Builders of small assembly and inspection machines need a screw-driven linear stage that moves a fixture past a work station in short indexing moves, one shift a day. They buy it without a motor and fit their own servo. The machine is short, so the motor has to lie beside the stage and add nothing to its length. The stage lies level indoors, in light dust and chips, behind the machine's own guard. Nobody will lubricate the drive thread; the guides may be greased at service.

The maker is a small motion-equipment firm. It has milling, turning, grinding, sawing, welding and sheet work. Outside suppliers do castings, extrusions, mouldings, heat treatment and surface finishes, and catalogue parts are easy to get.

| Need | Target or limit |
|---|---|
| Volume | 100 a year |
| Working stroke | 305 mm |
| Speed | 250 mm/s |
| Working thrust at that speed | 300 N |
| Standing thrust, either way, also at the end stops | 670 N |
| Payload, level | 25 kg |
| Homing against the end stops | 20 mm/s; the buyer's limit switches end fast moves |
| Play on reversing, motor shaft to payload | at most 0.2 mm |
| Outline without motor | 570 x 230 x 90 mm |
| Payload face above machine frame | at most 60 mm |
| Anything below the mounting face | at most 10 mm, only past the frame's edge at the drive end |
| Mass without motor | at most 7 kg |
| Air temperature | 5 to 40 °C |

Fixed interfaces:
- **Motor:** 62 mm square, 60 mm pilot, four M5 screws on a 75 mm circle, shaft 11 x 23 mm, 1.9 N m at 600 rpm, its top speed here.
- **Machine frame:** four M8 screws from below, 63.5 mm across by 152.4 mm along.
- **Fixture:** four M8 screws on a 50.8 mm square, and a 12 mm keyway along the travel.
- **Limit switches and their flag:** pairs of M4 screws 20 mm apart, on the side away from the motor.

---

**What the motor dictates**

The motor gives 1.9 N m at 600 rpm, and the payload has to move at 250 mm/s. That asks for at least 25 mm of travel per motor turn. A lead of 25.4 mm driven 1:1 gives 254 mm/s. With an assumed overall efficiency of 0.7, 300 N needs 300 × 0.0254 / (2π × 0.7) = 1.7 N m, so the motor is enough only if the real efficiency is at least 0.64.

A 10 mm lead would need a 2.5:1 step-up. The unlubricated thread would then turn at 1,500 rpm and rub about twice as fast.

**Bringing the drive round the corner**

A motor in line with the screw is the simplest drive, but it adds its whole length to the stage. It therefore lies beside the base, and its shaft is 100 mm from the screw. Two equal gears at that distance would be 100 mm across and hang 26 mm below the base.

A toothed belt does it with 57.6 mm pulleys. I take a 150L050 belt, 381 mm long, on two 19-tooth pulleys: 2 × 100 + 181 = 381 mm. At 1.9 N m the teeth carry 1.9 / 0.0288 = 66 N. The 64 mm flanges hang 8 mm below the base, past the frame's edge, where the brief allows it. Taper bushes grip both shafts without keys.

**A dry screw under a low carriage**

A ball screw would be more efficient, but it needs grease. Its nut is also bulky, and there is only 13.6 mm between the screw's axis and the floor below it. I choose a bought 12.7 mm stainless screw with eight starts and a PTFE coat. It runs in an acetal nut with three fingers, which a spring band closes on the thread.

The thread's root is 10.1 mm. Taken as pinned over 457 mm, it buckles at π² × 193,000 × 511 / 457² = 4.7 kN, seven times the standing thrust. The price is wear in the nut. The steep thread also runs backward under load, so an upright stage would need a motor with a brake.

**Rails tall enough to bridge the screw**

Two 16 mm round shafts held only at their ends would sag almost 0.4 mm under 250 N at mid-span and press the nut against the screw. Profile rails lie on the base along their whole length. Miniature rails would carry the load, but their blocks are 13 to 16 mm high and would put the carriage's underside at most 2.4 mm above the screw's axis.

Size 15 blocks are 24 mm high, which leaves the screw its room. The rails stand 88.9 mm apart with the screw midway. Each has two short blocks 72 mm apart. Cover strips and wipers keep chips out of the guides; the screw lies open.

The base is a 12 mm plate with a channel 1.6 mm deep. Each rail is pushed outward against a ledge of this channel, so two ledges cut in one set-up make the rails parallel. The payload face comes out at 10.4 + 24 + 19.05 = 53.5 mm.

**One end holds, the other slides**

Between 5 and 40 °C the aluminium base grows about 0.1 mm more than the steel screw over 462 mm. So only the drive end takes thrust, in a back-to-back pair of 71900 angular contact bearings. They also take the belt's overhung pull. With 160 N on the pulley, the M10 x 1 thread at the bearing's face sees 160 × 16.3 / 67 = 39 MPa.

The thread's root leaves no shoulder for the inner rings, so a collar is shrunk on. A lock nut at 3 N m clamps the rings with about 1.5 kN. The far end runs in a 606 bearing that slides in a through bore.

**A plate that keeps the belt's pull to itself**

The screw's bearings and the motor sit in the same 12.7 mm plate, so nearly all of the belt's pull closes inside it and does not load the base. Thrust does load the base: 670 N acts 24 mm up, while the plate's two M5 screws sit at 5.8 mm. Tipping on its lower edge, the plate pulls each screw with 670 × 24 / 5.8 / 2 = 1.4 kN, well within an M5's preload of about 6 kN at class 8.8.

The motor's flange is sunk 5 mm, so that its shaft reaches 13.7 mm into the pulley, past the belt's middle at 9.5 mm. The slots give 16 mm of play. From the tight position the motor can move 9.6 mm outward, and 4.9 mm inward before it meets the base.

**Thrust without bending the screw**

A nut fixed rigidly to the carriage would force the screw to follow every error of height. Here a forked bracket hangs from the carriage, and the nut floats 0.5 mm each way in it until its screws are tightened, after the carriage is bolted down. The bracket's two M6 screws at 8 N m grip with about 2 kN, three times the standing thrust.

**How a hundred a year are made**

At this number a casting or extrusion tool doesn't pay. Base, carriage, motor plate, end block, bracket and bearing housing are milled from 6061-T6 and black anodised, with their seats masked. The collar is turned from C45. The rail stops are laser cut from 3 mm C45. Screw, nut, rails, bearings, pulleys and belt are bought. Wire inserts protect the M8 threads that the buyer uses.

**Ends of travel and wiring**

The wipers meet steel plates on the rail ends, 312.4 mm apart in travel. That leaves 3.7 mm beyond each end of the working stroke. To stop from 250 mm/s in that distance takes 8.4 m/s², or about 220 N for payload and carriage; the turning parts and any switch delay come on top. The buyer's motor and switches have to be checked against this before release.

The stage has no wiring. Threads in the left sides of base and carriage take the buyer's switches and flag. The motor cable stays still beside the base.

**Assembly and service**

Rails, blocks and stops go on the base first. The screw is built up on the bench with its bearings, housing and motor plate, then lowered in and bolted to the base's end. The end block follows. The carriage comes down with its fork over the nut. Its left blocks are bolted against a keel, and the right ones after a run along the rails. The nut's screws are then reached from the carriage's far side. Pulleys and belt go on last, from the front, so a new belt doesn't disturb the screw. A cable tie holds the loose motor pulley for shipping.

**Against the brief**

- **Volume, 100 a year:** met; no made piece needs a mould or die.
- **Stroke:** met, 312.4 mm between stops.
- **Speed:** met, 254 mm/s at 600 rpm.
- **Working thrust:** not shown, 1.7 of 1.9 N m on an assumed efficiency. It is to be tested; below 0.64 the buyer must be asked for a stronger motor.
- **Standing thrust:** met by the nut's 670 N rating along the stroke; to be tested are the motor's hold, as the screw runs backward, and the end stops, which share the thrust only if both touch together. 670 N turns the screw with 2.7 N m before friction, so the buyer must be asked for the motor's standstill torque or a brake. One stop and its plastic end cap have to be worked out for all 670 N.
- **Payload:** met with its centre over the carriage; 250 N on four blocks from a 6.7 kN guide set.
- **Homing at 20 mm/s:** to be tested. The stops have no buffers and won't take a crash at speed.
- **Reversing play:** to be tested. Belt teeth have 0.39 mm of room in each pulley, which could give 0.11 mm at the carriage. The nut's thread adds about 0.22 mm, too much by itself, if the thrust overcomes its spring band. The band's force has to be worked out, and a stronger band fitted if it is too low.
- **Outline:** met, 509 x 209 x 78 mm; 514 mm long with the shipping tie.
- **Payload face:** met, 53.5 mm.
- **Below the mounting face:** met, 8 mm.
- **Mass:** met by estimate, 6 kg.
- **Temperature:** met by the sliding bearing.
- **Dry thread:** it runs without grease, but the nut's life isn't shown. Its wear at 300 N and the buyer's daily travel is to be worked out, then tested with dust and chips.
- **Interfaces:** met; motor recess 60.1 mm, slots on 75 mm, both M8 patterns, 12 mm key and M4 pairs are as asked.

Two weak spots remain. Where the motor's nut recesses overlap the pilot recess, only 12.7 − 7.8 − 2.5 = 2.4 mm of plate is left; this must be worked out under the screws' preload, and the nut recesses made shallower if it fails. And a belt tightened to 160 N may bow the screw by an estimated 0.08 mm, so the buyer should tension it gently, to a figure still to be worked out.

design.py (build123d, millimetres) builds the pieces and their assembly, and ends with product, the parts list, where each made piece names the folder of its shop programs. Its other words: bodies: what moves as one, the first standing still; joins: how the copies of a body hold; joints: a tree, each at 0 in the pose drawn; flexible: thin and springy; stops: copies that meet at the end of a range; couples: gears, screws, belts and cables; order: each copy with the way it comes from, and how far; show: about six seconds of the product at work; stands: false if it is held, hung or bolted down; mounted: what a wall, door or bench holds; hosted: borne by the machine named in part_of; part_of: the larger machine; in_place: wound, tied or threaded where it sits; carries: the load of its use; yearly: how many are made in a year; spec: the ratings, loads, sizes and flows of such a product; tools: tool points with their payload; unit: two parts of one bought reducer or screw. Part 1 of 2:

FILE: design.py
"""Screw-driven linear stage with a side belt drive, sold without a motor.

x runs across the stage, y along its travel from the drive end, z up. Heights count from the underside of the base.
"""
import math

from build123d import *


# Fasteners: every screw goes in with medium thread locker
PITCH = {2.5: 0.45, 3: 0.5, 4: 0.7, 5: 0.8, 6: 1.0, 10: 1.0}  # ISO threads; M10 is the lock nut's fine one
CLEARANCE = {2.5: 2.7, 4: 4.5, 5: 5.5, 6: 6.6}
CAP_HEAD = {4: (7, 3), 5: (8.5, 4), 6: (10, 5)}  # ISO 4762: head, key
PAN_HEAD = {2.5: (4.5, 1.7), 4: (8, 3.1)}  # JIS B 1111 and ISO 7045: head, height
LOCK_WASHER = {2.5: (5.1, 0.6), 4: (7.6, 0.9)}  # DIN 127 B: outside, thickness
COUNTERBORE = {4: (8, 4.4), 5: (9.5, 5.2), 6: (11, 6.3)}  # diameter, depth
WASHER_D, WASHER_BORE, WASHER_T = 9, 4.3, 0.8  # ISO 7089 M4
LARGE_WASHER_D, LARGE_WASHER_T = 12, 1  # ISO 7093 M4
INSERT_M, INSERT_D, INSERT_PITCH, INSERT_L = 8, 9.6, 1.25, 8  # wire thread insert M8 x 1 d, DIN 8140
INSERT_DRILL, INSERT_SUNK = 8.35, 0.4
DOWEL_D, DOWEL_L, DOWEL_IN, DOWEL_TIGHT, DOWEL_SLIP = 4, 12, 7, 3.98, 4.05  # m6 pins and their reamed holes
LEAD_IN, SMALL_LEAD_IN = 0.5, 0.3  # chamfers on seats, spigots and dowel holes

# Base
BASE_L, BASE_W, BASE_T = 457.2, 127, 12
FLOOR_Z = 10.4  # the channel that the rails stand in: each lies against its ledge, and the ledges are parallel within 0.01
MOUNT_X, MOUNT_PITCH = 31.75, 152.4  # M8 threads for the machine frame
END_M, END_X, END_Z = 5, 28, 5.8  # screws in both end faces
END_SCREW_L, END_THREAD, DOWEL_X, DOWEL_DEPTH = 20, 15, 18, 9
SWITCH_M, SWITCH_THREAD, SWITCH_PITCH = 4, 8, 20  # pairs of threads on the left, for the buyer's limit switches and the carriage's flag
LABEL_W, LABEL_L, LABEL_T, LABEL_AT = 14, 42, 0.1, (17, 308)

# Guides: size 15 profile rail and short runner blocks, ISO 12090
RAIL_X, RAIL_Y, RAIL_W, RAIL_H, RAIL_L = 44.45, 236, 15, 16.15, 437
RAIL_SIDE = [(7.5, 0), (7.5, 4.4), (5.4, 6.5), (5.4, 9), (7.5, 11.1), (7.5, 12.9), (6.8, 13.6)]  # foot, ball tracks, head
RAIL_CROWN = [(6.8, 13.9), (7.2, 15.6), (6.7, RAIL_H)]  # the dovetail that the cover strip grips
STRIP_T = 0.15
RAIL_M, RAIL_SCREW_L, RAIL_PITCH, RAIL_HOLES, RAIL_HEAD_D, RAIL_HEAD_Z = 4, 20, 60, 7, 7.4, 10.3
STOP_H, STOP_T, STOP_M, STOP_SCREW_Z = 21.5, 3, 4, 10
STOP_LIFT, STOP_CORNER, STOP_SCREW_L, STOP_THREAD = 0.2, 1.5, 12, 11  # its foot, just over the floor, keeps it upright
BLOCK_W, BLOCK_H, BLOCK_LIFT, BLOCK_M, BLOCK_HOLES = 34, 24, 4.1, 4, 26
BLOCK_L, BLOCK_PLAY, BLOCK_SCREW_L, BLOCK_THREAD = 26, 0.1, 20, 6.5
BLOCK_SPAN = 72  # between the two blocks on a rail
END_CAP_W, END_CAP_H, END_CAP_T = 33, 23.3, 7.8
WIPER_W, WIPER_H, WIPER_T, WIPER_CORNER, WIPER_LAYERS = 32.4, 23, 5.5, 2, 4
WIPER_M, WIPER_HOLES, WIPER_SCREW_Z = 2.5, 25.6, 16.8
PORT_M, PORT_Z = 4, 19.8  # grease port
WIPER_SCREW_L, WIPER_THREAD = 18, 5
PLUG_L, GREASE_WAY = 5, 2  # the plug seats on the end cap, over its grease way
RETURN_D, RETURN_X, RETURN_Z = 3, 12.5, (7.5, 12.5)  # passages that the balls return through

# Carriage
CARRIAGE_W, CARRIAGE_L, CARRIAGE_T, CARRIAGE_CORNER = 127, 114.3, 19.05, 2.5
CARRIAGE_Y = 101.6
KEY_W, KEY_H, KEY_CHAMFER, RELIEF_W, RELIEF_DEPTH = 12, 5.3, 0.6, 3.3, 1.3
KEEL_H, TUNNEL_D = 3.2, 25.4  # the keel lies between the blocks, the tunnel over screw and nut
PAYLOAD_PITCH = 50.8  # four M8 threads
HANGER_M, HANGER_X, HANGER_Y = 6, 13.3, 22.8  # the screws that carry the nut bracket
PAYLOAD_THREAD, HANGER_SCREW_L = 11, 14
FLOAT = 0.2  # the left blocks lie against the keel, the right ones take their place from their rail
POCKET_W, POCKET_L, POCKET_Y, POCKET_R, POCKET_DEPTH = 42, 32, 28, 4.5, 3  # room for the bracket and the nut's flange
SOCKET_W, SOCKET_L, TENON_W, TENON_PLAY = 38, 11, 37.4, 0.2  # the bracket's tenon lies against this socket's far wall, so it stands square

# Lead screw and anti-backlash nut
AXIS_Z = 24
SCREW_D, SCREW_ROOT, LEAD, STARTS, CREST = 12.7, 10.1, 25.4, 8, 1.1
SHAFT_D, SHAFT_OUT = 8, 3  # the shaft stands out of its pulley
NUT_BODY_D, NUT_BODY_L, NUT_FLANGE_D, NUT_FLANGE_T = 19, 43, 41, 5
NUT_M, NUT_SCREW_L, NUT_CIRCLE, NUT_FLAT, THREAD_PLAY = 4, 16, 28.6, 12.5, 0.08
NUT_HOLE, FORK_W = 5.1, 20
FINGER_L, FINGER_SLIT, BAND_WIRE, BAND_FROM_END = 20, 1.2, 1.5, 5
BRACKET_W, BRACKET_T, BRACKET_TOP, BRACKET_CORNER, FORK_LEAD_IN, HANGER_THREAD = 38, 12.7, 19.5, 2, 1, 12

# Fixed end, at the pulley: a pair of 71900 takes the thrust and the belt's overhung pull
JOURNAL_D, FIXED_BEARING = 10, (22, 6, 13.8)  # outside, width, over the inner ring
COLLAR_D, COLLAR_L, COLLAR_EDGE = 14, 6, 0.15  # the inner rings' shoulder, as the thread's root leaves none
COLLAR_SEAT_D = 10.02  # r6 in the collar's H7 bore
LOCK_NUT_D, LOCK_NUT_FLATS, LOCK_NUT_T, LOCK_NUT_ROOM = 17, 15, 6, 19.5  # it turns inside the motor plate
HOUSING_W, HOUSING_H, HOUSING_T, HOUSING_TOP, HOUSING_END = 46, 26.6, 7, 8, 9  # a flange that tapers from its top to its ends
HOUSING_M, HOUSING_SCREW_L, HOUSING_X, LIP_BORE = 4, 16, 18, 15  # the lip runs close round the collar and keeps dust out
SPIGOT_D, SPIGOT_PLAY, SPIGOT_L, SPIGOT_SEAT_DEPTH = 26, 0.03, 7.2, 7.5
SHIM_D, SHIM_BORE, SHIM_T = 21.9, 16, 0.5  # DIN 988 16 x 22, picked so that the seated housing just nips the outer rings

# Floating end: one 606 that slides in the end block
END_BLOCK_W, END_BLOCK_H, END_BLOCK_T, END_BLOCK_CORNER = 69.85, 39, 15.9, 2.8
FLOATING_BEARING, FLOATING_SUNK = (17, 6, 9.5), 0.5  # outside, width, over the inner ring; how far it lies behind the block's face
TAIL_D, TAIL_L, TAIL_TIGHT, NECK_D, NECK_L = 6, 9, 0.005, 8.5, 0.5  # the journal, k5, and its shoulder
CLIP_T, CLIP_GROOVE_D, CLIP_GROOVE_W, CLIP_BACK, CLIP_LUG, CLIP_GAP, CLIP_HOLE = 0.7, 5.7, 0.8, 1.3, 2.7, 1.5, 1.2  # DIN 471

# The lock nut's set screw, with a brass tip that spares the thread
SET_SCREW_BRASS_D = 3  # thread, major diameter
SET_SCREW_BRASS_L = 4  # length with the tip
SET_SCREW_BRASS_PITCH = 0.5  # thread pitch, coarse
SET_SCREW_BRASS_KEY = 1.5  # hexagon socket, across flats
SET_SCREW_BRASS_SOCKET = 1.2  # socket depth
SET_SCREW_BRASS_TIP = 1.4  # tip diameter
SET_SCREW_BRASS_OUT = 0.7  # how far the tip stands out
SET_SCREW_BRASS_IN = 0.8  # how deep the tip sits in the screw

# Motor plate, for a 62 mm servo motor with flange FF75 (IEC 60072): pilot 60, four holes on a 75 circle, shaft 11 x 23
PLATE_T, PLATE_H, PLATE_RIGHT, PLATE_CORNER = 12.7, 69.85, 145, 3.2
PLATE_KNEE_X, PLATE_SLOPE = 56.5, 24  # where the top edge starts to fall, and its angle
PLATE_LEFT_H, PLATE_SHOULDER_X = 21, -25
MOTOR_X, MOTOR_CIRCLE, MOTOR_SHAFT_D, ADJUST = 101, 75, 11, 16  # the slots' middle and their play for the belt
SLOT_W, SLOT_RECESS_W, SLOT_RECESS_DEPTH = 5.5, 8.2, 2.5  # the recesses hold M5 nuts (ISO 4032) by their flats, so the motor's screws are turned from behind
BED_DEPTH, PILOT_DEPTH = 5, 7.8  # the two steps in its back
BED_W, BED_R, PILOT_D, SHAFT_WINDOW = 63.5, 8.5, 60.1, 26

# Belt 150L050 (ISO 5296) on two pulleys 19L050 (ISO 5294)
BELT_PITCH, BELT_TEETH, BELT_W, BELT_BACK, PITCH_LINE = 9.525, 40, 12.7, 1.65, 0.38
TOOTH_ROOT, TOOTH_H, FLANK = 4.65, 1.9, 20
PULLEY_TEETH, GROOVE_FLOOR, GROOVE_DEPTH = 19, 3.1, 2.67
PULLEY_W, PULLEY_GAP, HUB_D, STAKES = 19, 1.6, 49, 8
FLANGE_D, FLANGE_T, FLARE_D, FLARE, SEAM = 64, 1.3, 58, 0.5, 0.4
BUSH_D, BUSH_SLIT, BUSH_M, BUSH_SCREW_SUNK, BUSH_MOUTH = 23.2, 0.7, 6, 3, 0.7
BUSH_TAPER, BUSH_SCREW_L, BUSH_GRIP = 4, 10, 0.03  # the tightened taper closes on the shaft by the grip
PULLEY_TURN = 122  # where the set screw of the screw's pulley stands
TIE_W, TIE_T, TIE_TURN, TIE_BOW, TIE_HEAD = 3.6, 1.2, 237, 7.5, (4.6, 5.5, 6.2)  # shipping tie

# Worked out
LIFT = FLANGE_D / 2 - AXIS_Z  # the screw's pulley hangs this far below the base, past the edge of the machine frame
CHANNEL_X = RAIL_X + RAIL_W / 2
KEEL_X = RAIL_X - BLOCK_W / 2
SEAT_Z = FLOOR_Z + BLOCK_H  # where the carriage lies on its blocks
DECK_Z = SEAT_Z + CARRIAGE_T
SOCKET_DEPTH = AXIS_Z + BRACKET_TOP - SEAT_Z  # above the block seats
BLOCK_REACH = BLOCK_L / 2 + END_CAP_T + WIPER_T
NUT_Y = CARRIAGE_Y + HANGER_Y + BRACKET_T / 2  # where the nut's flange meets the bracket
FIXED_Y = -SPIGOT_SEAT_DEPTH  # the pair lies on the floor of the plate's bore
COLLAR_Y = FIXED_Y + 2 * FIXED_BEARING[1]
HOUSING_DEPTH = SPIGOT_L + COLLAR_Y + SHIM_T
THREAD_Y = COLLAR_Y + COLLAR_L
FLOATING_Y = BASE_L + FLOATING_SUNK
CLIP_Y = FLOATING_Y + FLOATING_BEARING[1]
PULLEY_Y = -PLATE_T - PULLEY_GAP  # its back
BELT_Y = PULLEY_Y - PULLEY_W / 2
PITCH_R = PULLEY_TEETH * BELT_PITCH / (2 * math.pi)
TOOTH_ANGLE = 360 / PULLEY_TEETH
CENTRES = (BELT_TEETH - PULLEY_TEETH) * BELT_PITCH / 2
MOTOR_Z = PLATE_H / 2
BELT_TILT = math.degrees(math.asin((MOTOR_Z - AXIS_Z) / CENTRES))
MOTOR_PULLEY_X = CENTRES * math.cos(math.radians(BELT_TILT))
MOTOR_TURN = PULLEY_TURN - 4.5 * TOOTH_ANGLE  # half a tooth out of step, as each run is 10.5 teeth long
TRAVEL = [RAIL_Y + way * (RAIL_L / 2 - BLOCK_SPAN / 2 - BLOCK_REACH) - CARRIAGE_Y for way in (-1, 1)]
TURNS = [travel * 360 / LEAD for travel in TRAVEL]


def grid(width, length, x=0, y=0):
    """The four corners of a rectangle about x, y."""
    return [(x + i * width / 2, y + j * length / 2) for j, i in ((-1, -1), (-1, 1), (1, 1), (1, -1))]


SIDES = (-1, 1)
RAIL_HOLE_Y = [(k - (RAIL_HOLES - 1) / 2) * RAIL_PITCH for k in range(RAIL_HOLES)]
RAIL_SCREWS = [(side * RAIL_X, RAIL_Y + y) for side in SIDES for y in RAIL_HOLE_Y]
MOUNTS = grid(2 * MOUNT_X, MOUNT_PITCH, y=BASE_L / 2)
END_SCREWS = [(side * END_X, END_Z) for side in SIDES]
END_DOWELS = [(side * DOWEL_X, END_Z) for side in SIDES]
BLOCKS = grid(2 * RAIL_X, BLOCK_SPAN)
BLOCK_SCREWS = [(x + side * BLOCK_HOLES / 2, y) for x, y in BLOCKS for side in SIDES]
PAYLOAD_HOLES = grid(PAYLOAD_PITCH, PAYLOAD_PITCH)
HANGERS = [(side * HANGER_X, HANGER_Y) for side in SIDES]
NUT_SCREWS = [(side * NUT_CIRCLE / 2, 0) for side in SIDES]  # level with the screw, so that a key reaches them under the keel
HOUSING_SCREWS = [(side * HOUSING_X, 0) for side in SIDES]
SWITCH_HOLES = [(-BASE_W / 2, CARRIAGE_Y + end + side * SWITCH_PITCH / 2, BASE_T / 2) for end in TRAVEL for side in SIDES]
FLAG_HOLES = [(-CARRIAGE_W / 2, side * SWITCH_PITCH / 2, CARRIAGE_T / 2) for side in SIDES]
WIPER_SCREWS = [(side * WIPER_HOLES / 2, WIPER_SCREW_Z) for side in SIDES]
MOTOR_SLOTS = grid(MOTOR_CIRCLE / math.sqrt(2), MOTOR_CIRCLE / math.sqrt(2), MOTOR_X, MOTOR_Z)

LOW = (Align.CENTER, Align.CENTER, Align.MIN)
HIGH = (Align.CENTER, Align.CENTER, Align.MAX)


def chamfered(left, right, low, high, corners):
    """A rectangle's outline, anticlockwise from the lower left, with those chamfers on its corners."""
    a, b, c, d = corners
    points = [(left, low + a), (left + a, low), (right - b, low), (right, low + b), (right, high - c), (right - c, high), (left + d, high), (left, high - d)]
    return list(dict.fromkeys(points))


def both_sides(half):
    """A symmetric outline from its right half."""
    return [*half, *[(-x, y) for x, y in reversed(half)]]


CARRIAGE_OUTLINE = chamfered(-CARRIAGE_W / 2, CARRIAGE_W / 2, -CARRIAGE_L / 2, CARRIAGE_L / 2, [CARRIAGE_CORNER] * 4)
END_BLOCK_OUTLINE = chamfered(-END_BLOCK_W / 2, END_BLOCK_W / 2, 0, END_BLOCK_H, (0, 0, END_BLOCK_CORNER, END_BLOCK_CORNER))
BRACKET_OUTLINE = chamfered(-BRACKET_W / 2, BRACKET_W / 2, -NUT_FLAT, BRACKET_TOP, (BRACKET_CORNER, BRACKET_CORNER, 0, 0))
HOUSING_OUTLINE = both_sides([(HOUSING_TOP / 2, -HOUSING_H / 2), (HOUSING_W / 2, -HOUSING_END / 2), (HOUSING_W / 2, HOUSING_END / 2), (HOUSING_TOP / 2, HOUSING_H / 2)])
STOP_OUTLINE = chamfered(-RAIL_W / 2, RAIL_W / 2, STOP_LIFT - STOP_SCREW_Z, STOP_H - STOP_SCREW_Z, (STOP_CORNER, STOP_CORNER, 0, 0))
PLATE_OUTLINE = [
    *chamfered(-END_BLOCK_W / 2, PLATE_RIGHT, 0, PLATE_H, (0, PLATE_CORNER, PLATE_CORNER, 0))[:-1],
    (PLATE_KNEE_X, PLATE_H),
    (PLATE_SHOULDER_X, PLATE_H - (PLATE_KNEE_X - PLATE_SHOULDER_X) * math.tan(math.radians(PLATE_SLOPE))),
    (-END_BLOCK_W / 2, PLATE_LEFT_H),
]


def tap_drill(m):
    return INSERT_DRILL if m == INSERT_D else round(m - PITCH[m], 2)


def drill_depth(m, thread):
    """How deep the tap drill goes at full diameter under a blind thread."""
    return thread + 2.5 * PITCH.get(m, INSERT_PITCH)


def tapped(m, thread):
    """A blind tapped hole at each current location."""
    CounterBoreHole(tap_drill(m) / 2, m / 2, thread, drill_depth(m, thread))


def counterbored(m):
    """A hole that sinks a socket cap screw, at each current location."""
    CounterBoreHole(CLEARANCE[m] / 2, COUNTERBORE[m][0] / 2, COUNTERBORE[m][1])


def seat(d, depth=None, lead_in=LEAD_IN):
    """A bore with a lead-in at each current location."""
    CounterSinkHole(d / 2, d / 2 + lead_in, depth, 90)


def rims(part, *diameters):
    """The part's circular edges of those diameters."""
    return part.edges().filter_by(GeomType.CIRCLE).filter_by(lambda e: any(abs(2 * e.radius - d) < 0.005 for d in diameters))


# Made pieces


def make_base():
    with BuildPart() as base:
        Box(BASE_W, BASE_L, BASE_T, align=(Align.CENTER, Align.MIN, Align.MIN))
        with Locations((0, BASE_L / 2, FLOOR_Z)):
            Box(2 * CHANNEL_X, BASE_L, BASE_T, align=LOW, mode=Mode.SUBTRACT)
        with Locations(Plane.XY.offset(FLOOR_Z)):
            with Locations(*RAIL_SCREWS):
                Hole(RAIL_M / 2)
            with Locations(*MOUNTS):
                Hole(INSERT_D / 2)
        with Locations(Plane.XZ, Plane((0, BASE_L, 0), (-1, 0, 0), (0, 1, 0))):
            with Locations(*END_SCREWS):
                tapped(END_M, END_THREAD)
            with Locations(*END_DOWELS):
                seat(DOWEL_TIGHT, DOWEL_DEPTH)
        with Locations(*[Plane(at, z_dir=(-1, 0, 0)) for at in SWITCH_HOLES]):
            tapped(SWITCH_M, SWITCH_THREAD)
    return base.part


def make_carriage():
    """z = 0 lies on the runner blocks."""
    with BuildPart() as carriage:
        with BuildSketch():
            Polygon(*CARRIAGE_OUTLINE, align=None)
        extrude(amount=CARRIAGE_T)
        with Locations((0, 0, CARRIAGE_T - RELIEF_DEPTH)):  # reliefs let a fixture sit down over the key
            Box(KEY_W + 2 * RELIEF_W, CARRIAGE_L, RELIEF_DEPTH, align=LOW, mode=Mode.SUBTRACT)
            Box(KEY_W, CARRIAGE_L, KEY_H + RELIEF_DEPTH, align=LOW)
        chamfer(carriage.edges().group_by(Axis.Z)[-1], KEY_CHAMFER)
        with Locations((-KEEL_X, 0, 0)):
            Box(2 * KEEL_X - FLOAT, CARRIAGE_L, KEEL_H, align=(Align.MIN, Align.CENTER, Align.MAX))
        chamfer(carriage.edges().group_by(Axis.Z)[0].filter_by(Axis.Y), LEAD_IN)
        with Locations((0, 0, AXIS_Z - SEAT_Z)):
            Cylinder(TUNNEL_D / 2, CARRIAGE_L, rotation=(90, 0, 0), mode=Mode.SUBTRACT)
        with BuildSketch(Plane.XY.offset(-KEEL_H)):
            with Locations((0, POCKET_Y)):
                RectangleRounded(POCKET_W, POCKET_L, POCKET_R)
        extrude(amount=KEEL_H + POCKET_DEPTH, mode=Mode.SUBTRACT)
        with BuildSketch(Plane.XY.offset(POCKET_DEPTH)):
            with Locations((0, HANGER_Y)):
                RectangleRounded(SOCKET_W, SOCKET_L, POCKET_R)
        extrude(amount=SOCKET_DEPTH - POCKET_DEPTH, mode=Mode.SUBTRACT)
        chamfer(carriage.edges(Select.LAST).group_by(Axis.Z)[0], SMALL_LEAD_IN)
        with Locations(*[Plane(at, z_dir=(-1, 0, 0)) for at in FLAG_HOLES]):
            tapped(SWITCH_M, SWITCH_THREAD)
        with Locations(Plane.XY.offset(CARRIAGE_T)):
            with Locations(*BLOCK_SCREWS):
                counterbored(BLOCK_M)
            with Locations(*HANGERS):
                counterbored(HANGER_M)
            with Locations(*PAYLOAD_HOLES):
                tapped(INSERT_D, PAYLOAD_THREAD)
    return carriage.part


def make_motor_plate():
    """z = 0 is its back, which meets the base and the motor."""
    with BuildPart() as plate:
        with BuildSketch():
            Polygon(*PLATE_OUTLINE, align=None)
            with Locations((MOTOR_X, MOTOR_Z)):
                SlotCenterToCenter(ADJUST, SHAFT_WINDOW, mode=Mode.SUBTRACT)
            with Locations(*MOTOR_SLOTS):
                SlotCenterToCenter(ADJUST, SLOT_W, mode=Mode.SUBTRACT)
        extrude(amount=PLATE_T)
        with BuildSketch():  # the motor's flange is sunk, so that its shaft reaches 13.7 into the bush, past the belt's middle and the set screw's
            with Locations((MOTOR_X, MOTOR_Z)):
                RectangleRounded(BED_W + ADJUST, BED_W, BED_R)
        extrude(amount=BED_DEPTH, mode=Mode.SUBTRACT)
        with BuildSketch():  # the motor's pilot slides in this recess
            with Locations((MOTOR_X, MOTOR_Z)):
                SlotCenterToCenter(ADJUST, PILOT_D)
        extrude(amount=PILOT_DEPTH, mode=Mode.SUBTRACT)
        with BuildSketch(Plane.XY.offset(PLATE_T)):
            with Locations(*MOTOR_SLOTS):
                SlotCenterToCenter(ADJUST, SLOT_RECESS_W)
        extrude(amount=-SLOT_RECESS_DEPTH, mode=Mode.SUBTRACT)
        with Locations(Plane.XY.offset(PLATE_T)):
            with Locations(*END_SCREWS):
                counterbored(END_M)
            with Locations((0, AXIS_Z)):
                Hole(LOCK_NUT_ROOM / 2)
                with Locations(*HOUSING_SCREWS):
                    counterbored(HOUSING_M)
        with Locations(-Plane((0, AXIS_Z, 0))):
            seat(SPIGOT_D, SPIGOT_SEAT_DEPTH)
        with Locations(*END_DOWELS):
            Hole(DOWEL_SLIP / 2)
        chamfer(rims(plate, DOWEL_SLIP).group_by(Axis.Z)[0], LEAD_IN)
    return plate.part


def make_end_block():
    """z = 0 is the face that meets the base."""
    with BuildPart() as block:
        with BuildSketch():
            Polygon(*END_BLOCK_OUTLINE, align=None)
            with Locations((0, AXIS_Z)):
                Circle(FLOATING_BEARING[0] / 2, mode=Mode.SUBTRACT)
            with Locations(*END_DOWELS):
                Circle(DOWEL_SLIP / 2, mode=Mode.SUBTRACT)
        extrude(amount=END_BLOCK_T)
        chamfer(rims(block, FLOATING_BEARING[0], DOWEL_SLIP).group_by(Axis.Z)[0], LEAD_IN)
        with Locations(Plane.XY.offset(END_BLOCK_T)):
            with Locations(*END_SCREWS):
                counterbored(END_M)
    return block.part


def make_nut_bracket():
    """About the screw's axis; the nut's flange lies on z = 0. Its fork comes down over the nut with the carriage."""
    with BuildPart() as bracket:
        with BuildSketch() as fork:
            Polygon(*BRACKET_OUTLINE, align=None)
            with Locations((0, BRACKET_TOP)):
                Rectangle(BRACKET_W, BRACKET_TOP - NUT_FLAT, align=(Align.CENTER, Align.MAX), mode=Mode.SUBTRACT)
            with Locations((0, -NUT_FLAT)):
                SlotCenterToCenter(2 * NUT_FLAT, FORK_W, rotation=90, mode=Mode.SUBTRACT)
            chamfer(fork.vertices().group_by(Axis.Y)[0].sort_by(Axis.X)[1:3], FORK_LEAD_IN)
            with Locations(*NUT_SCREWS):
                Circle(NUT_M / 2, mode=Mode.SUBTRACT)
        extrude(amount=BRACKET_T)
        top = Plane((0, BRACKET_TOP, BRACKET_T / 2), (1, 0, 0), (0, 1, 0))
        with BuildSketch(top):  # the tenon
            with Locations((0, TENON_PLAY / 2)):  # all its play lies on the side away from the flange
                RectangleRounded(TENON_W, SOCKET_L - TENON_PLAY, POCKET_R)
        extrude(amount=NUT_FLAT - BRACKET_TOP)
        chamfer(bracket.edges().group_by(Axis.Y)[-1], LEAD_IN)
        with Locations(top):
            with GridLocations(2 * HANGER_X, 0, 2, 1):
                tapped(HANGER_M, HANGER_THREAD)
    return bracket.part


def make_bearing_housing():
    """z = 0 lies on the back of the motor plate; the lip clamps the outer rings to the plate, through the shim."""
    with BuildPart() as housing:
        with BuildSketch():
            Polygon(*HOUSING_OUTLINE, align=None)
            with Locations(*HOUSING_SCREWS):
                Circle(HOUSING_M / 2, mode=Mode.SUBTRACT)
        extrude(amount=HOUSING_T)
        Cylinder((SPIGOT_D - SPIGOT_PLAY) / 2, SPIGOT_L, align=HIGH)
        chamfer(housing.edges().group_by(Axis.Z)[0], SMALL_LEAD_IN)
        Hole(LIP_BORE / 2)
        with Locations(-Plane.XY.offset(-SPIGOT_L)):
            seat(FIXED_BEARING[0], HOUSING_DEPTH, SMALL_LEAD_IN)
    return housing.part


def make_collar():
    """Shrunk on at 250 C, hard against the ends of the thread."""
    with BuildPart() as collar:
        Cylinder(COLLAR_D / 2, COLLAR_L, align=LOW)
        Hole(JOURNAL_D / 2)
        chamfer(rims(collar, COLLAR_D), SMALL_LEAD_IN)
        chamfer(rims(collar, JOURNAL_D), COLLAR_EDGE)
    return collar.part


def make_rail_stop():
    """About its screw; it ends the travel and keeps the cover strip on."""
    with BuildPart() as stop:
        with BuildSketch():
            Polygon(*STOP_OUTLINE, align=None)
            Circle(CLEARANCE[STOP_M] / 2, mode=Mode.SUBTRACT)
        extrude(amount=STOP_T)
    return stop.part


# Guides


def rail_section(play=0):
    with BuildSketch() as section:
        Polygon(*both_sides(RAIL_SIDE + RAIL_CROWN), align=None)
        if play:
            offset(amount=play, kind=Kind.INTERSECTION)
    return section.sketch


def rail_passage():
    """What a runner block leaves open for the rail and its strip."""
    with BuildSketch() as passage:
        add(rail_section(BLOCK_PLAY))
        with Locations((0, RAIL_SIDE[-2][1])):
            Rectangle(RAIL_W + 2 * BLOCK_PLAY, RAIL_H + STRIP_T + BLOCK_PLAY - RAIL_SIDE[-2][1], align=(Align.CENTER, Align.MIN))
    return passage.sketch


def make_rail():
    with BuildPart() as rail:
        with BuildSketch(Plane.XZ):
            add(rail_section())
        extrude(amount=RAIL_L / 2, both=True)
        with Locations(*[(0, y, RAIL_H) for y in RAIL_HOLE_Y]):
            CounterBoreHole(CLEARANCE[RAIL_M] / 2, RAIL_HEAD_D / 2, RAIL_H - RAIL_HEAD_Z)
        with Locations(*[Plane((0, way * RAIL_L / 2, STOP_SCREW_Z), z_dir=(0, way, 0)) for way in SIDES]):
            Hole(STOP_M / 2, STOP_THREAD)
    return rail.part


def make_cover_strip():
    with BuildPart() as strip:
        with BuildSketch(Plane.XZ):
            add(rail_section(STRIP_T))
            add(rail_section(), mode=Mode.SUBTRACT)
            with Locations((0, RAIL_CROWN[0][1])):
                Rectangle(BLOCK_W, BLOCK_H, align=(Align.CENTER, Align.MIN), mode=Mode.INTERSECT)
        extrude(amount=RAIL_L / 2, both=True)
    return strip.part


def make_runner_block():
    """z = 0 is the rail's seat."""
    with BuildPart() as block:
        with BuildSketch(Plane.XZ):
            Polygon(*chamfered(-BLOCK_W / 2, BLOCK_W / 2, BLOCK_LIFT, BLOCK_H, (1.5, 1.5, LEAD_IN, LEAD_IN)), align=None)
            add(rail_passage(), mode=Mode.SUBTRACT)
            with Locations(*[(side * RETURN_X, z) for side in SIDES for z in RETURN_Z]):
                Circle(RETURN_D / 2, mode=Mode.SUBTRACT)
        extrude(amount=BLOCK_L / 2, both=True)
        with Locations(*[(side * BLOCK_HOLES / 2, 0, BLOCK_H) for side in SIDES]):
            Hole(BLOCK_M / 2, BLOCK_THREAD)
        with Locations(*[Plane((x, way * BLOCK_L / 2, z), z_dir=(0, way, 0)) for x, z in WIPER_SCREWS for way in SIDES]):
            Hole(WIPER_M / 2, WIPER_THREAD)
    return block.part


def block_face(width, height, port):
    """The outline of an end cap or wiper, with its screw holes and grease port."""
    with BuildSketch() as face:
        Polygon(*chamfered(-width / 2, width / 2, BLOCK_LIFT, height, (WIPER_CORNER, WIPER_CORNER, LEAD_IN, LEAD_IN)), align=None)
        add(rail_passage(), mode=Mode.SUBTRACT)
        with Locations(*WIPER_SCREWS):
            Circle(CLEARANCE[WIPER_M] / 2, mode=Mode.SUBTRACT)
        with Locations((0, PORT_Z)):
            Circle(port / 2, mode=Mode.SUBTRACT)
    return face.sketch


def make_end_cap():
    with BuildPart() as cap:
        extrude(block_face(END_CAP_W, END_CAP_H, GREASE_WAY), amount=END_CAP_T)
        with BuildSketch():  # the balls turn round in these pockets
            with Locations(*[(side * (RETURN_X - 1), z) for side in SIDES for z in RETURN_Z]):
                SlotCenterToCenter(2, RETURN_D)
        extrude(amount=END_CAP_T / 2, mode=Mode.SUBTRACT)
    return cap.part


def make_wiper():
    """A stack of seal and scraper plates."""
    layer = WIPER_T / WIPER_LAYERS
    with BuildPart() as wiper:
        extrude(block_face(WIPER_W, WIPER_H, PORT_M), amount=WIPER_T)
        with BuildSketch(*[Plane.XY.offset(k * layer) for k in range(1, WIPER_LAYERS)]):  # seams between the plates
            Rectangle(2 * WIPER_W, 4 * WIPER_H)
            Rectangle(WIPER_W - 2 * SEAM, 2 * (WIPER_H - SEAM), mode=Mode.SUBTRACT)
        extrude(amount=SEAM / 2, both=True, mode=Mode.SUBTRACT)
    return wiper.part


# Screw, nut and bearings


def thread_bar(length, play=0):
    """1/2 inch, eight starts, one inch lead, right hand; grown by the play on crest and flanks."""
    step, crest, root = 360 / STARTS, 360 * (CREST + 2 * play) / LEAD, 360 * (CREST - 2 * play) / LEAD
    with BuildSketch() as section:
        with BuildLine():
            for k in range(STARTS):
                tip = CenterArc((0, 0), SCREW_D / 2 + play, k * step - crest / 2, crest)
                floor = CenterArc((0, 0), SCREW_ROOT / 2 + play, (k + 0.5) * step - root / 2, root)
                Line(tip @ 1, floor @ 0)
                Line(floor @ 1, (tip @ 0).rotate(Axis.Z, step))
        make_face()
    count = math.ceil(length / LEAD)
    rise, twist = length / count, 360 * length / count / LEAD
    flanks = Solid.extrude_linear_with_rotation(section.face(), (0, 0, 0), (0, 0, rise), twist).faces().filter_by(Plane.XY, reverse=True)
    turns = [Pos(0, 0, k * rise) * Rot(0, 0, k * twist) for k in range(count + 1)]
    return Solid(Shell([section.face(), *[turn * flank for turn in turns[:-1] for flank in flanks], turns[-1] * section.face()]))


def make_lead_screw():
    """z = 0 is where the thread begins, at the drive end."""
    shaft, journal, neck, tail, groove, c = SHAFT_D / 2, JOURNAL_D / 2, NECK_D / 2, (TAIL_D + TAIL_TIGHT) / 2, CLIP_GROOVE_D / 2, SMALL_LEAD_IN
    step, shoulder, clip = PULLEY_Y - THREAD_Y, FLOATING_Y - THREAD_Y, CLIP_Y - THREAD_Y
    front, length, back = step - PULLEY_W - SHAFT_OUT, shoulder - NECK_L, shoulder + TAIL_L
    bar = thread_bar(length)
    with BuildPart() as screw:
        add(bar, clean=False)
        with BuildSketch(Plane.XZ):  # the seats of pulley, lock nut, pair and collar; the far journal with its groove
            Polygon((0, front), (shaft - c, front), (shaft, front + c), (shaft, step), (journal - LEAD_IN, step), (journal, step + LEAD_IN), (journal, -COLLAR_L),
                    (COLLAR_SEAT_D / 2, -COLLAR_L), (COLLAR_SEAT_D / 2, 0), (0, 0), align=None)
            Polygon((0, length), (neck, length), (neck, shoulder), (tail, shoulder), (tail, clip), (groove, clip), (groove, clip + CLIP_GROOVE_W),
                    (tail, clip + CLIP_GROOVE_W), (tail, back - c), (tail - c, back), (0, back), align=None)
        revolve(axis=Axis.Z, clean=False)
    return screw.part


def make_lead_nut():
    """z = 0 is the flange's seat; a spring band closes three fingers on the thread."""
    tail = -NUT_BODY_L
    bar = thread_bar(2 * LEAD, THREAD_PLAY)
    with BuildPart() as nut:
        with BuildSketch():
            Circle(NUT_FLANGE_D / 2)
            Rectangle(2 * NUT_FLANGE_D, 2 * NUT_FLAT, mode=Mode.INTERSECT)
            with Locations(*NUT_SCREWS):
                Circle(NUT_HOLE / 2, mode=Mode.SUBTRACT)
        extrude(amount=NUT_FLANGE_T)
        Cylinder(NUT_BODY_D / 2, NUT_BODY_L, align=HIGH)
        chamfer(nut.edges().group_by(Axis.Z)[0], LEAD_IN)
        with Locations((0, 0, tail + BAND_FROM_END)):
            Cylinder(NUT_BODY_D / 2, BAND_WIRE, mode=Mode.SUBTRACT)
            Cylinder(NUT_BODY_D / 2 - BAND_WIRE, BAND_WIRE)
        with BuildSketch(Plane.XY.offset(tail)):
            with PolarLocations(NUT_BODY_D / 2, 3, start_angle=90):
                Rectangle(0.6 * NUT_BODY_D, FINGER_SLIT)
        extrude(amount=FINGER_L, mode=Mode.SUBTRACT)
        with Locations(Pos(0, 0, tail - 1) * Rot(0, 0, 360 * (NUT_Y + tail - 1 - THREAD_Y) / LEAD)):  # in step with the screw
            add(bar, clean=False, mode=Mode.SUBTRACT)
    return nut.part


def make_nut_band():
    with BuildPart() as band:
        Torus((NUT_BODY_D - BAND_WIRE) / 2, BAND_WIRE / 2)
    return band.part


def make_inner_ring(bore, outside, width, shoulder):
    with BuildPart() as ring:
        Cylinder(shoulder / 2, width, align=LOW)
        Hole(bore / 2)
        chamfer(rims(ring, bore), 0.3)
    return ring.part


def make_outer_ring(bore, outside, width, shoulder):
    """With the balls and both shields."""
    with BuildPart() as ring:
        Cylinder(outside / 2, width, align=LOW)
        chamfer(rims(ring, outside), 0.3)
        Hole(shoulder / 2 + 0.05)
        with Locations((0, 0, 0), (0, 0, width)):
            Cylinder(outside / 2 - (shoulder - bore) / 2, 0.6, mode=Mode.SUBTRACT)
    return ring.part


def make_circlip():
    inner = CLIP_GROOVE_D / 2
    with BuildPart() as clip:
        with BuildSketch():
            with Locations((0, 0.2 * CLIP_BACK)):
                Circle(inner + 0.8 * CLIP_BACK)
            with Locations((0, -inner / 2)):
                Rectangle(CLIP_GAP + 2 * CLIP_LUG, CLIP_GROOVE_D, align=(Align.CENTER, Align.MAX))
            Circle(inner + CLIP_LUG, mode=Mode.INTERSECT)
            Circle(inner, mode=Mode.SUBTRACT)
            Rectangle(CLIP_GAP, 2 * CLIP_GROOVE_D, align=(Align.CENTER, Align.MAX), mode=Mode.SUBTRACT)
            with PolarLocations(inner + CLIP_LUG / 2, 2, start_angle=245, angular_range=100):  # for the pliers
                Circle(CLIP_HOLE / 2, mode=Mode.SUBTRACT)
        extrude(amount=CLIP_T)
    return clip.part


def make_shim():
    with BuildPart() as shim:
        Cylinder(SHIM_D / 2, SHIM_T, align=LOW)
        Hole(SHIM_BORE / 2)
    return shim.part


def make_set_screw_brass_screw():
    up = (Align.CENTER, Align.CENTER, Align.MIN)
    with BuildPart() as screw:
        with Locations((0, 0, SET_SCREW_BRASS_OUT)):
            Cylinder(SET_SCREW_BRASS_D / 2, SET_SCREW_BRASS_L - SET_SCREW_BRASS_OUT, align=up)
        chamfer(screw.edges().filter_by(GeomType.CIRCLE), 0.6 * SET_SCREW_BRASS_PITCH)
        with Locations((0, 0, SET_SCREW_BRASS_OUT)):
            Cylinder(SET_SCREW_BRASS_TIP / 2, SET_SCREW_BRASS_IN, align=up, mode=Mode.SUBTRACT)
        with BuildSketch(Plane.XY.offset(SET_SCREW_BRASS_L)):
            RegularPolygon(SET_SCREW_BRASS_KEY / 2, 6, major_radius=False)
        extrude(amount=-SET_SCREW_BRASS_SOCKET, mode=Mode.SUBTRACT)
    return screw.part


def make_set_screw_brass_tip():
    with BuildPart() as tip:
        Cylinder(SET_SCREW_BRASS_TIP / 2, SET_SCREW_BRASS_OUT + SET_SCREW_BRASS_IN, align=(Align.CENTER, Align.CENTER, Align.MIN))
        chamfer(tip.edges().sort_by(Axis.Z)[0], 0.08 * SET_SCREW_BRASS_TIP)
    return tip.part


def make_lock_nut():
    with BuildPart() as nut:
        Cylinder(LOCK_NUT_D / 2, LOCK_NUT_T, align=LOW)
        chamfer(nut.edges().filter_by(GeomType.CIRCLE), 1)
        Box(LOCK_NUT_FLATS, LOCK_NUT_D, LOCK_NUT_T, align=LOW, mode=Mode.INTERSECT)
        with Locations(Plane((0, 0, LOCK_NUT_T / 2), z_dir=(0, 1, 0))):
            Cylinder(SET_SCREW_BRASS_D / 2, LOCK_NUT_D, align=LOW, mode=Mode.SUBTRACT)
        Hole(JOURNAL_D / 2)
    return nut.part


# Belt drive


def taper(depth):
    """The bush's radius that far behind the pulley's face."""
    return BUSH_D / 2 - depth * math.tan(math.radians(BUSH_TAPER))


def make_pulley():
    """z = 0 is its back; the set screw lies toward +x, the jacking hole opposite."""
    outside, slant = PITCH_R - PITCH_LINE, math.tan(math.radians(FLANK))
    floor, mouth = outside - GROOVE_DEPTH, GROOVE_FLOOR / 2 + GROOVE_DEPTH * slant
    with BuildPart() as pulley:
        with BuildSketch(Plane.XY.offset(FLANGE_T)):
            Circle(outside)
            with PolarLocations(0, PULLEY_TEETH):
                Polygon((floor, -GROOVE_FLOOR / 2), (outside, -mouth), (outside, mouth), (floor, GROOVE_FLOOR / 2), align=None, mode=Mode.SUBTRACT)
        extrude(amount=PULLEY_W - 2 * FLANGE_T)
        with BuildSketch(Plane.XZ):  # flared flanges, with the seam where they sit on the hub
            flange = [(0, 0), (HUB_D / 2 - SEAM, 0), (HUB_D / 2, SEAM), (HUB_D / 2 + SEAM, 0), (FLARE_D / 2, 0), (FLANGE_D / 2, -FLARE), (FLANGE_D / 2, FLANGE_T - FLARE), (FLARE_D / 2, FLANGE_T), (0, FLANGE_T)]
            Polygon(*flange, align=None)
            Polygon(*[(r, PULLEY_W - z) for r, z in reversed(flange)], align=None)
        revolve(axis=Axis.Z)
        with Locations((0, 0, 0), (0, 0, PULLEY_W)):
            with PolarLocations(HUB_D / 2, STAKES):
                Box(1.6, 3.2, 1, mode=Mode.SUBTRACT)
        Cone(taper(PULLEY_W), taper(0), PULLEY_W, align=LOW, mode=Mode.SUBTRACT)
        chamfer(rims(pulley, BUSH_D), 0.3)
        with Locations((BUSH_D / 2, 0, PULLEY_W)):
            Hole(BUSH_M / 2)
        with Locations((-BUSH_D / 2, 0, PULLEY_W)):
            Hole(BUSH_M / 2, BUSH_SCREW_L + BUSH_SCREW_SUNK)
    return pulley.part


def make_bush(bore, mouth=SMALL_LEAD_IN):
    """A slit taper: the set screw pushes it into the pulley, which closes it on the shaft."""
    with BuildPart() as bush:
        Cone(taper(PULLEY_W), taper(0), PULLEY_W, align=LOW)
        Hole(bore / 2)
        chamfer(rims(bush, bore).sort_by(Axis.Z)[0], SMALL_LEAD_IN)
        chamfer(rims(bush, bore).sort_by(Axis.Z)[-1], mouth)
        with Locations((BUSH_D / 2, 0, PULLEY_W)):
            Hole(BUSH_M / 2, BUSH_SCREW_L + BUSH_SCREW_SUNK)
            Box(BUSH_D, BUSH_SLIT, BUSH_SCREW_L, align=HIGH, mode=Mode.SUBTRACT)
        with Locations((-BUSH_D / 2, 0, PULLEY_W)):
            Hole(BUSH_M / 2)
            Box(BUSH_D, BUSH_SLIT, PULLEY_W, align=HIGH, mode=Mode.SUBTRACT)
    return bush.part


def on_belt(s):
    """The place s along the pitch line, clockwise from the top of the screw's pulley; its y points outward."""
    half, s = divmod(s % (BELT_TEETH * BELT_PITCH), CENTRES + math.pi * PITCH_R)
    place = Pos(min(s, CENTRES), 0) * Rot(0, 0, -math.degrees(max(s - CENTRES, 0) / PITCH_R)) * Pos(0, PITCH_R)
    return Pos(CENTRES, 0) * Rot(0, 0, 180) * place if half else place


def make_belt():
    first = math.radians(90 + BELT_TILT - PULLEY_TURN) * PITCH_R  # the tooth that lies over the set screw
    root, tip = TOOTH_ROOT / 2, TOOTH_ROOT / 2 - TOOTH_H * math.tan(math.radians(FLANK))
    with BuildPart() as belt:
        with BuildSketch():
            with Locations((CENTRES / 2, 0)):
                SlotCenterToCenter(CENTRES, 2 * (PITCH_R - PITCH_LINE + BELT_BACK))
                SlotCenterToCenter(CENTRES, 2 * (PITCH_R - PITCH_LINE), mode=Mode.SUBTRACT)
            with Locations(*[on_belt(first + k * BELT_PITCH) for k in range(BELT_TEETH)]):
                Polygon(*both_sides([(tip, -PITCH_LINE - TOOTH_H), (root, -PITCH_LINE), (root, 0)]), align=None)
        extrude(amount=BELT_W / 2, both=True)
    return belt.part


def make_cable_tie():
    """About the motor pulley's axis, z from the plate's back: through the bore, over both flanges and through a motor slot."""
    inner, outer, front = MOTOR_SHAFT_D / 2 - 0.4, FLANGE_D / 2 + 0.4, PULLEY_W - PULLEY_Y
    with BuildPart() as tie:
        with BuildSketch(Plane.XZ) as loop:
            Polygon((inner, PILOT_DEPTH), (outer, PILOT_DEPTH), (outer, front + 2.5), (inner, front + TIE_BOW), align=None)
            fillet(loop.vertices().group_by(Axis.X)[-1], 1.8)
            fillet(loop.vertices().group_by(Axis.X)[0], 5.5)
            room = loop.face()
            offset(amount=TIE_T)
            add(room, mode=Mode.SUBTRACT)
        extrude(amount=TIE_W / 2, both=True)
        with Locations((outer - 1.2, 0, front + 1.5)):
            Box(TIE_HEAD[1], TIE_HEAD[2], TIE_HEAD[0], align=LOW)
        fillet(tie.edges().filter_by(Axis.Z).filter_by(lambda e: abs(abs(e.center().Y) - TIE_HEAD[2] / 2) < 0.01), 1)
    return tie.part


# Fasteners and the label


def make_cap_screw(m, length):
    head, key = CAP_HEAD[m]
    with BuildPart() as screw:
        Cylinder(head / 2, m, align=LOW)
        Cylinder(m / 2, length, align=HIGH)
        chamfer(screw.edges().group_by(Axis.Z)[0] + screw.edges().group_by(Axis.Z)[-1], m / 10)
        with BuildSketch(Plane.XY.offset(m)):
            RegularPolygon(key / 2, 6, major_radius=False)
        extrude(amount=-0.55 * m, mode=Mode.SUBTRACT)
    return screw.part


def make_pan_screw(m, length):
    head, height = PAN_HEAD[m]
    with BuildPart() as screw:
        Cylinder(head / 2, height, align=LOW)
        fillet(screw.edges().group_by(Axis.Z)[-1], height / 2)
        Cylinder(m / 2, length, align=HIGH)
        chamfer(screw.edges().group_by(Axis.Z)[0], m / 10)
        with BuildSketch(Plane.XY.offset(height)):
            Rectangle(1.1 * m, m / 4)
            Rectangle(m / 4, 1.1 * m)
        extrude(amount=-0.6 * height, mode=Mode.SUBTRACT)
    return screw.part


def make_set_screw(m, length):
    with BuildPart() as screw:
        Cylinder(m / 2, length, align=HIGH)
        chamfer(screw.edges().filter_by(GeomType.CIRCLE), m / 10)
        with BuildSketch():
            RegularPolygon(m / 4, 6, major_radius=False)
        extrude(amount=-m / 2, mode=Mode.SUBTRACT)
    return screw.part


def make_washer(outside, thickness):
    with BuildPart() as washer:
        Cylinder(outside / 2, thickness, align=LOW)
        Hole(WASHER_BORE / 2)
    return washer.part


def make_lock_washer(m):
    """A split ring, pressed flat."""
    outside, thickness = LOCK_WASHER[m]
    with BuildPart() as washer:
        Cylinder(outside / 2, thickness, align=LOW)
        Hole(m / 2 + 0.05)
        Box(thickness / 2, outside, thickness, align=(Align.CENTER, Align.MAX, Align.MIN), mode=Mode.SUBTRACT)
    return washer.part


def make_dowel():
    with BuildPart() as dowel:
        Cylinder(DOWEL_D / 2, DOWEL_L, align=LOW)
        chamfer(dowel.edges().filter_by(GeomType.CIRCLE), 0.4)
    return dowel.part


def make_thread_insert():
    coils = round(INSERT_L / INSERT_PITCH)
    inside = [(INSERT_M / 2 - 0.54 * INSERT_PITCH * (k % 2), -k * INSERT_PITCH / 2) for k in range(2 * coils + 1)]
    with BuildPart() as insert:
        with BuildSketch(Plane.XZ):
            Polygon(*inside, (INSERT_D / 2, -INSERT_L), (INSERT_D / 2, 0), align=None)
        revolve(axis=Axis.Z)
    return insert.part


def make_label():
    with BuildPart() as label:
        with BuildSketch():
            RectangleRounded(LABEL_W, LABEL_L, 2.5)
        extrude(amount=LABEL_T)
    return label.part


def upright(x, y, z):
    """A place that far above the underside of the base."""
    return Pos(x, y, z + LIFT)


def facing(way, y, x=0, z=0, turn=0):
    """A place whose z points along the travel (1) or back to the drive end (-1), with its y up."""
    return upright(x, y, z) * Rot(90, 90 + 90 * way, 0) * Rot(0, 0, turn)


def names(piece, *numbers):
    return [f"{piece}-{n}" for n in numbers]


def copies(piece, count):
    return names(piece, *range(1, count + 1))


def thread(male, d, start, end, pitch=None):
    return {"male": male, "d": d, "pitch": pitch or PITCH[d], "from": list(start), "to": list(end)}

if __name__ == "__main__":
    deck = upright(0, CARRIAGE_Y, DECK_Z)
    rails = [upright(side * RAIL_X, RAIL_Y, FLOOR_Z) for side in SIDES]
    rail_ends = [facing(way, RAIL_Y + way * RAIL_L / 2, side * RAIL_X, FLOOR_Z + STOP_SCREW_Z) for way in SIDES for side in SIDES]
    blocks = [upright(x, CARRIAGE_Y + y, FLOOR_Z) for x, y in BLOCKS]
    block_ends = [facing(way, CARRIAGE_Y + y + way * BLOCK_L / 2, x, FLOOR_Z) for x, y in BLOCKS for way in SIDES]
    near_end, far_end = facing(-1, 0), facing(1, BASE_L)
    nut_seat = facing(1, NUT_Y, z=AXIS_Z)
    nut_holes = [nut_seat * Pos(x, z, NUT_FLANGE_T) for x, z in NUT_SCREWS]
    wiper_holes = [end * Pos(x, z, END_CAP_T + WIPER_T) for end in block_ends for x, z in WIPER_SCREWS]
    fixed_seats = [facing(1, FIXED_Y + k * FIXED_BEARING[1], z=AXIS_Z) for k in range(2)]
    floating_seat = facing(1, FLOATING_Y, z=AXIS_Z)
    lock_seat = upright(0, FIXED_Y - LOCK_NUT_T / 2, AXIS_Z + JOURNAL_D / 2)
    screw_pulley = facing(-1, PULLEY_Y, 0, AXIS_Z, PULLEY_TURN)
    motor_pulley = facing(-1, PULLEY_Y, MOTOR_PULLEY_X, MOTOR_Z, MOTOR_TURN)

    rail, strip, stop, dowel = make_rail(), make_cover_strip(), make_rail_stop(), make_dowel()
    washer, large_washer = make_washer(WASHER_D, WASHER_T), make_washer(LARGE_WASHER_D, LARGE_WASHER_T)
    block, end_cap, wiper, insert, pulley = make_runner_block(), make_end_cap(), make_wiper(), make_thread_insert(), make_pulley()
    fixed_inner, fixed_outer = make_inner_ring(JOURNAL_D, *FIXED_BEARING), make_outer_ring(JOURNAL_D, *FIXED_BEARING)
    rail_screw, block_screw = make_cap_screw(RAIL_M, RAIL_SCREW_L), make_cap_screw(BLOCK_M, BLOCK_SCREW_L)
    end_screw, hanger_screw = make_cap_screw(END_M, END_SCREW_L), make_cap_screw(HANGER_M, HANGER_SCREW_L)
    nut_screw, housing_screw = make_cap_screw(NUT_M, NUT_SCREW_L), make_cap_screw(HOUSING_M, HOUSING_SCREW_L)
    stop_screw, wiper_screw = make_pan_screw(STOP_M, STOP_SCREW_L), make_pan_screw(WIPER_M, WIPER_SCREW_L)
    stop_lock, wiper_lock = make_lock_washer(STOP_M), make_lock_washer(WIPER_M)
    plug, bush_screw = make_set_screw(PORT_M, PLUG_L), make_set_screw(BUSH_M, BUSH_SCREW_L)

    assembly = Compound(children=[
        upright(0, 0, 0) * make_base(),  # Base-1
        *[upright(x, y, FLOOR_Z - INSERT_SUNK) * insert for x, y in MOUNTS],  # Thread insert
        *[end * Pos(x, z, -DOWEL_IN) * dowel for end in (near_end, far_end) for x, z in END_DOWELS],  # Dowel
        upright(*LABEL_AT, FLOOR_Z) * make_label(),  # Label-1
        *[place * rail for place in rails],  # Rail
        *[upright(x, y, FLOOR_Z + RAIL_HEAD_Z) * rail_screw for x, y in RAIL_SCREWS],  # Rail screw
        *[place * strip for place in rails],  # Cover strip
        *[end * stop for end in rail_ends],  # Rail stop
        *[end * Pos(0, 0, STOP_T) * washer for end in rail_ends],  # Stop washer
        *[end * Pos(0, 0, STOP_T + WASHER_T) * stop_lock for end in rail_ends],  # Stop lock washer
        *[end * Pos(0, 0, STOP_T + WASHER_T + LOCK_WASHER[STOP_M][1]) * stop_screw for end in rail_ends],  # Stop screw
        *[place * block for place in blocks],  # Runner block
        *[end * end_cap for end in block_ends],  # Block end cap
        *[end * Pos(0, 0, END_CAP_T) * wiper for end in block_ends],  # Wiper
        *[place * wiper_lock for place in wiper_holes],  # Wiper lock washer
        *[place * Pos(0, 0, LOCK_WASHER[WIPER_M][1]) * wiper_screw for place in wiper_holes],  # Wiper screw
        *[end * Pos(0, PORT_Z, END_CAP_T + PLUG_L) * plug for end in block_ends],  # Grease plug
        upright(0, CARRIAGE_Y, SEAT_Z) * make_carriage(),  # Carriage-1
        *[deck * Pos(x, y, -INSERT_SUNK) * insert for x, y in PAYLOAD_HOLES],  # Thread insert
        *[deck * Pos(x, y, -COUNTERBORE[BLOCK_M][1]) * block_screw for x, y in BLOCK_SCREWS],  # Block screw
        *[deck * Pos(x, y, -COUNTERBORE[HANGER_M][1]) * hanger_screw for x, y in HANGERS],  # Bracket screw
        facing(-1, NUT_Y, z=AXIS_Z) * make_nut_bracket(),  # Nut bracket-1
        nut_seat * make_lead_nut(),  # Lead nut-1
        nut_seat * Pos(0, 0, BAND_FROM_END - NUT_BODY_L) * make_nut_band(),  # Nut band-1
        *[place * large_washer for place in nut_holes],  # Nut washer
        *[place * Pos(0, 0, LARGE_WASHER_T) * nut_screw for place in nut_holes],  # Nut screw
        facing(1, THREAD_Y, z=AXIS_Z) * make_lead_screw(),  # Lead screw-1
        far_end * make_end_block(),  # End block-1
        *[place * fixed_inner for place in fixed_seats],  # Fixed bearing inner ring
        *[place * fixed_outer for place in fixed_seats],  # Fixed bearing outer ring
        facing(1, COLLAR_Y, z=AXIS_Z) * make_shim(),  # Shim-1
        facing(1, 0, z=AXIS_Z) * make_bearing_housing(),  # Bearing housing-1
        *[near_end * Pos(x, AXIS_Z + z, PLATE_T - COUNTERBORE[HOUSING_M][1]) * housing_screw for x, z in HOUSING_SCREWS],  # Housing screw
        facing(1, COLLAR_Y, z=AXIS_Z) * make_collar(),  # Collar-1
        facing(-1, FIXED_Y, z=AXIS_Z) * make_lock_nut(),  # Lock nut-1
        lock_seat * make_set_screw_brass_screw(),  # Lock screw-1
        lock_seat * make_set_screw_brass_tip(),  # Lock screw tip-1
        floating_seat * make_inner_ring(TAIL_D, *FLOATING_BEARING),  # Floating bearing inner ring-1
        floating_seat * make_outer_ring(TAIL_D, *FLOATING_BEARING),  # Floating bearing outer ring-1
        facing(1, CLIP_Y, z=AXIS_Z) * make_circlip(),  # Circlip-1
        near_end * make_motor_plate(),  # Motor plate-1
        *[end * Pos(x, z, t - COUNTERBORE[END_M][1]) * end_screw for end, t in ((near_end, PLATE_T), (far_end, END_BLOCK_T)) for x, z in END_SCREWS],  # End screw
        *[place * pulley for place in (screw_pulley, motor_pulley)],  # Pulley
        screw_pulley * make_bush(SHAFT_D - BUSH_GRIP, BUSH_MOUTH),  # Screw bush-1
        motor_pulley * make_bush(MOTOR_SHAFT_D),  # Motor bush-1
        screw_pulley * Pos(BUSH_D / 2, 0, PULLEY_W - BUSH_SCREW_SUNK) * bush_screw,  # Bush screw-1
        motor_pulley * Pos(BUSH_D / 2, 0, PULLEY_W) * bush_screw,  # Bush screw-2
        facing(-1, BELT_Y, 0, AXIS_Z, BELT_TILT) * make_belt(),  # Belt-1
        facing(-1, 0, MOTOR_PULLEY_X, MOTOR_Z, TIE_TURN) * make_cable_tie(),  # Cable tie-1
    ])

ALUMINIUM = {"material": "aluminium 6061-T6", "finish": "black anodised"}
GUIDE = "profile rail and carriage 15, short runner blocks with wipers, rail 437 long, 6.7 kN"
SCREW_SET = "lead screw 12.7 x 25.4, 8 starts, PTFE coated, ends machined, with anti-backlash nut, 670 N"
PULLEY_SET = "timing pulley 19L050, double flange, with clamping taper bush"
STOP_SET = f"pan head screw M{STOP_M} x {STOP_SCREW_L} with captive flat washer and lock washer"
NUT_SET = f"socket cap screw M{NUT_M} x {NUT_SCREW_L} with captive large washer, ISO 10644"  # 1 N m, as the flange is plastic
LOCK_SET = "set screw with brass tip M3 x 4, socket 1.5"
FIXED_PAIR = "angular contact ball bearing 71900, 10 x 22 x 6, 25 deg, sealed"  # a matched pair, back to back, lightly preloaded
FLOATING = "deep groove ball bearing 606, 6 x 17 x 6, shielded"
UP, DOWN, NEAR, FAR = [0, 0, 1], [0, 0, -1], [0, -1, 0], [0, 1, 0]
SCREW_AXIS, MOTOR_AXIS = [0, BELT_Y, LIFT + AXIS_Z], [MOTOR_PULLEY_X, BELT_Y, LIFT + MOTOR_Z]


def block_parts(n):
    """The copies that make up runner block n."""
    ends, screws = (2 * n - 1, 2 * n), range(4 * n - 3, 4 * n + 1)
    return [f"Runner block-{n}", *names("Block end cap", *ends), *names("Wiper", *ends), *names("Grease plug", *ends), *names("Wiper screw", *screws), *names("Wiper lock washer", *screws)]


def bearing(name, n):
    return [f"{name} bearing inner ring-{n}", f"{name} bearing outer ring-{n}"]


def put(parts, way, travel):
    return {"put": parts if isinstance(parts, list) else [parts], "from": way, "travel": travel}


product = {
    "name": "Lead screw linear stage with side belt drive",
    "yearly": 100,
    "pieces": {
        "Base": {"folder": "base", **ALUMINIUM},
        "Carriage": {"folder": "carriage", **ALUMINIUM},
        "Motor plate": {"folder": "motor_plate", **ALUMINIUM},
        "End block": {"folder": "end_block", **ALUMINIUM},
        "Nut bracket": {"folder": "nut_bracket", **ALUMINIUM},
        "Bearing housing": {"folder": "bearing_housing", **ALUMINIUM},
        "Rail stop": {"folder": "rail_stop", "material": "steel C45", "finish": "blackened steel"},
        "Collar": {"folder": "collar", "material": "steel C45", "finish": "blackened steel"},
        "Rail": {"bought": GUIDE, "material": "bearing steel", "finish": "ground steel", "grams": 680,
                 "threads": [thread(False, STOP_M, (0, way * RAIL_L / 2, STOP_SCREW_Z), (0, way * (RAIL_L / 2 - STOP_THREAD), STOP_SCREW_Z)) for way in SIDES]},
        "Cover strip": {"bought": "rail cover strip 15, 437 long", "material": "stainless spring steel 301", "finish": "#94826e steel", "grams": 9},
        "Runner block": {"bought": GUIDE, "material": "bearing steel", "finish": "ground steel", "grams": 95,
                         "threads": [thread(False, BLOCK_M, (side * BLOCK_HOLES / 2, 0, BLOCK_H), (side * BLOCK_HOLES / 2, 0, BLOCK_H - BLOCK_THREAD)) for side in SIDES]
                         + [thread(False, WIPER_M, (x, way * BLOCK_L / 2, z), (x, way * (BLOCK_L / 2 - WIPER_THREAD), z)) for x, z in WIPER_SCREWS for way in SIDES]},
        "Block end cap": {"bought": GUIDE, "material": "acetal (POM)", "finish": "black plastic", "grams": 6},
        "Wiper": {"bought": GUIDE, "material": "stainless steel 304", "finish": "zinc steel", "grams": 11,
                  "threads": [thread(False, PORT_M, (0, PORT_Z, WIPER_T), (0, PORT_Z, 0))]},
        "Wiper screw": {"bought": GUIDE, "material": "steel", "finish": "zinc steel", "grams": 0.8, "threads": [thread(True, WIPER_M, (0, 0, 0), (0, 0, -WIPER_SCREW_L))]},
        "Wiper lock washer": {"bought": GUIDE, "material": "spring steel", "finish": "zinc steel", "grams": 0.07},
        "Grease plug": {"bought": GUIDE, "material": "steel", "finish": "blackened steel", "grams": 0.3, "threads": [thread(True, PORT_M, (0, 0, 0), (0, 0, -PLUG_L))]},
        "Lead screw": {"bought": SCREW_SET, "material": "stainless steel 303", "finish": "#2c333d paint", "grams": 391,
                       "threads": [thread(True, JOURNAL_D, (0, 0, PULLEY_Y - THREAD_Y), (0, 0, FIXED_Y + PITCH[JOURNAL_D] - THREAD_Y))]},
        "Lead nut": {"bought": SCREW_SET, "material": "acetal (POM)", "finish": "black plastic", "grams": 15},
        "Nut band": {"bought": SCREW_SET, "material": "stainless spring steel 301", "finish": "stainless steel", "grams": 0.5},
        "Fixed bearing inner ring": {"bought": FIXED_PAIR, "material": "bearing steel", "finish": "ground steel", "grams": 3},
        "Fixed bearing outer ring": {"bought": FIXED_PAIR, "material": "bearing steel", "finish": "ground steel", "grams": 7},
        "Floating bearing inner ring": {"bought": FLOATING, "material": "bearing steel", "finish": "ground steel", "grams": 2},
        "Floating bearing outer ring": {"bought": FLOATING, "material": "bearing steel", "finish": "ground steel", "grams": 4},
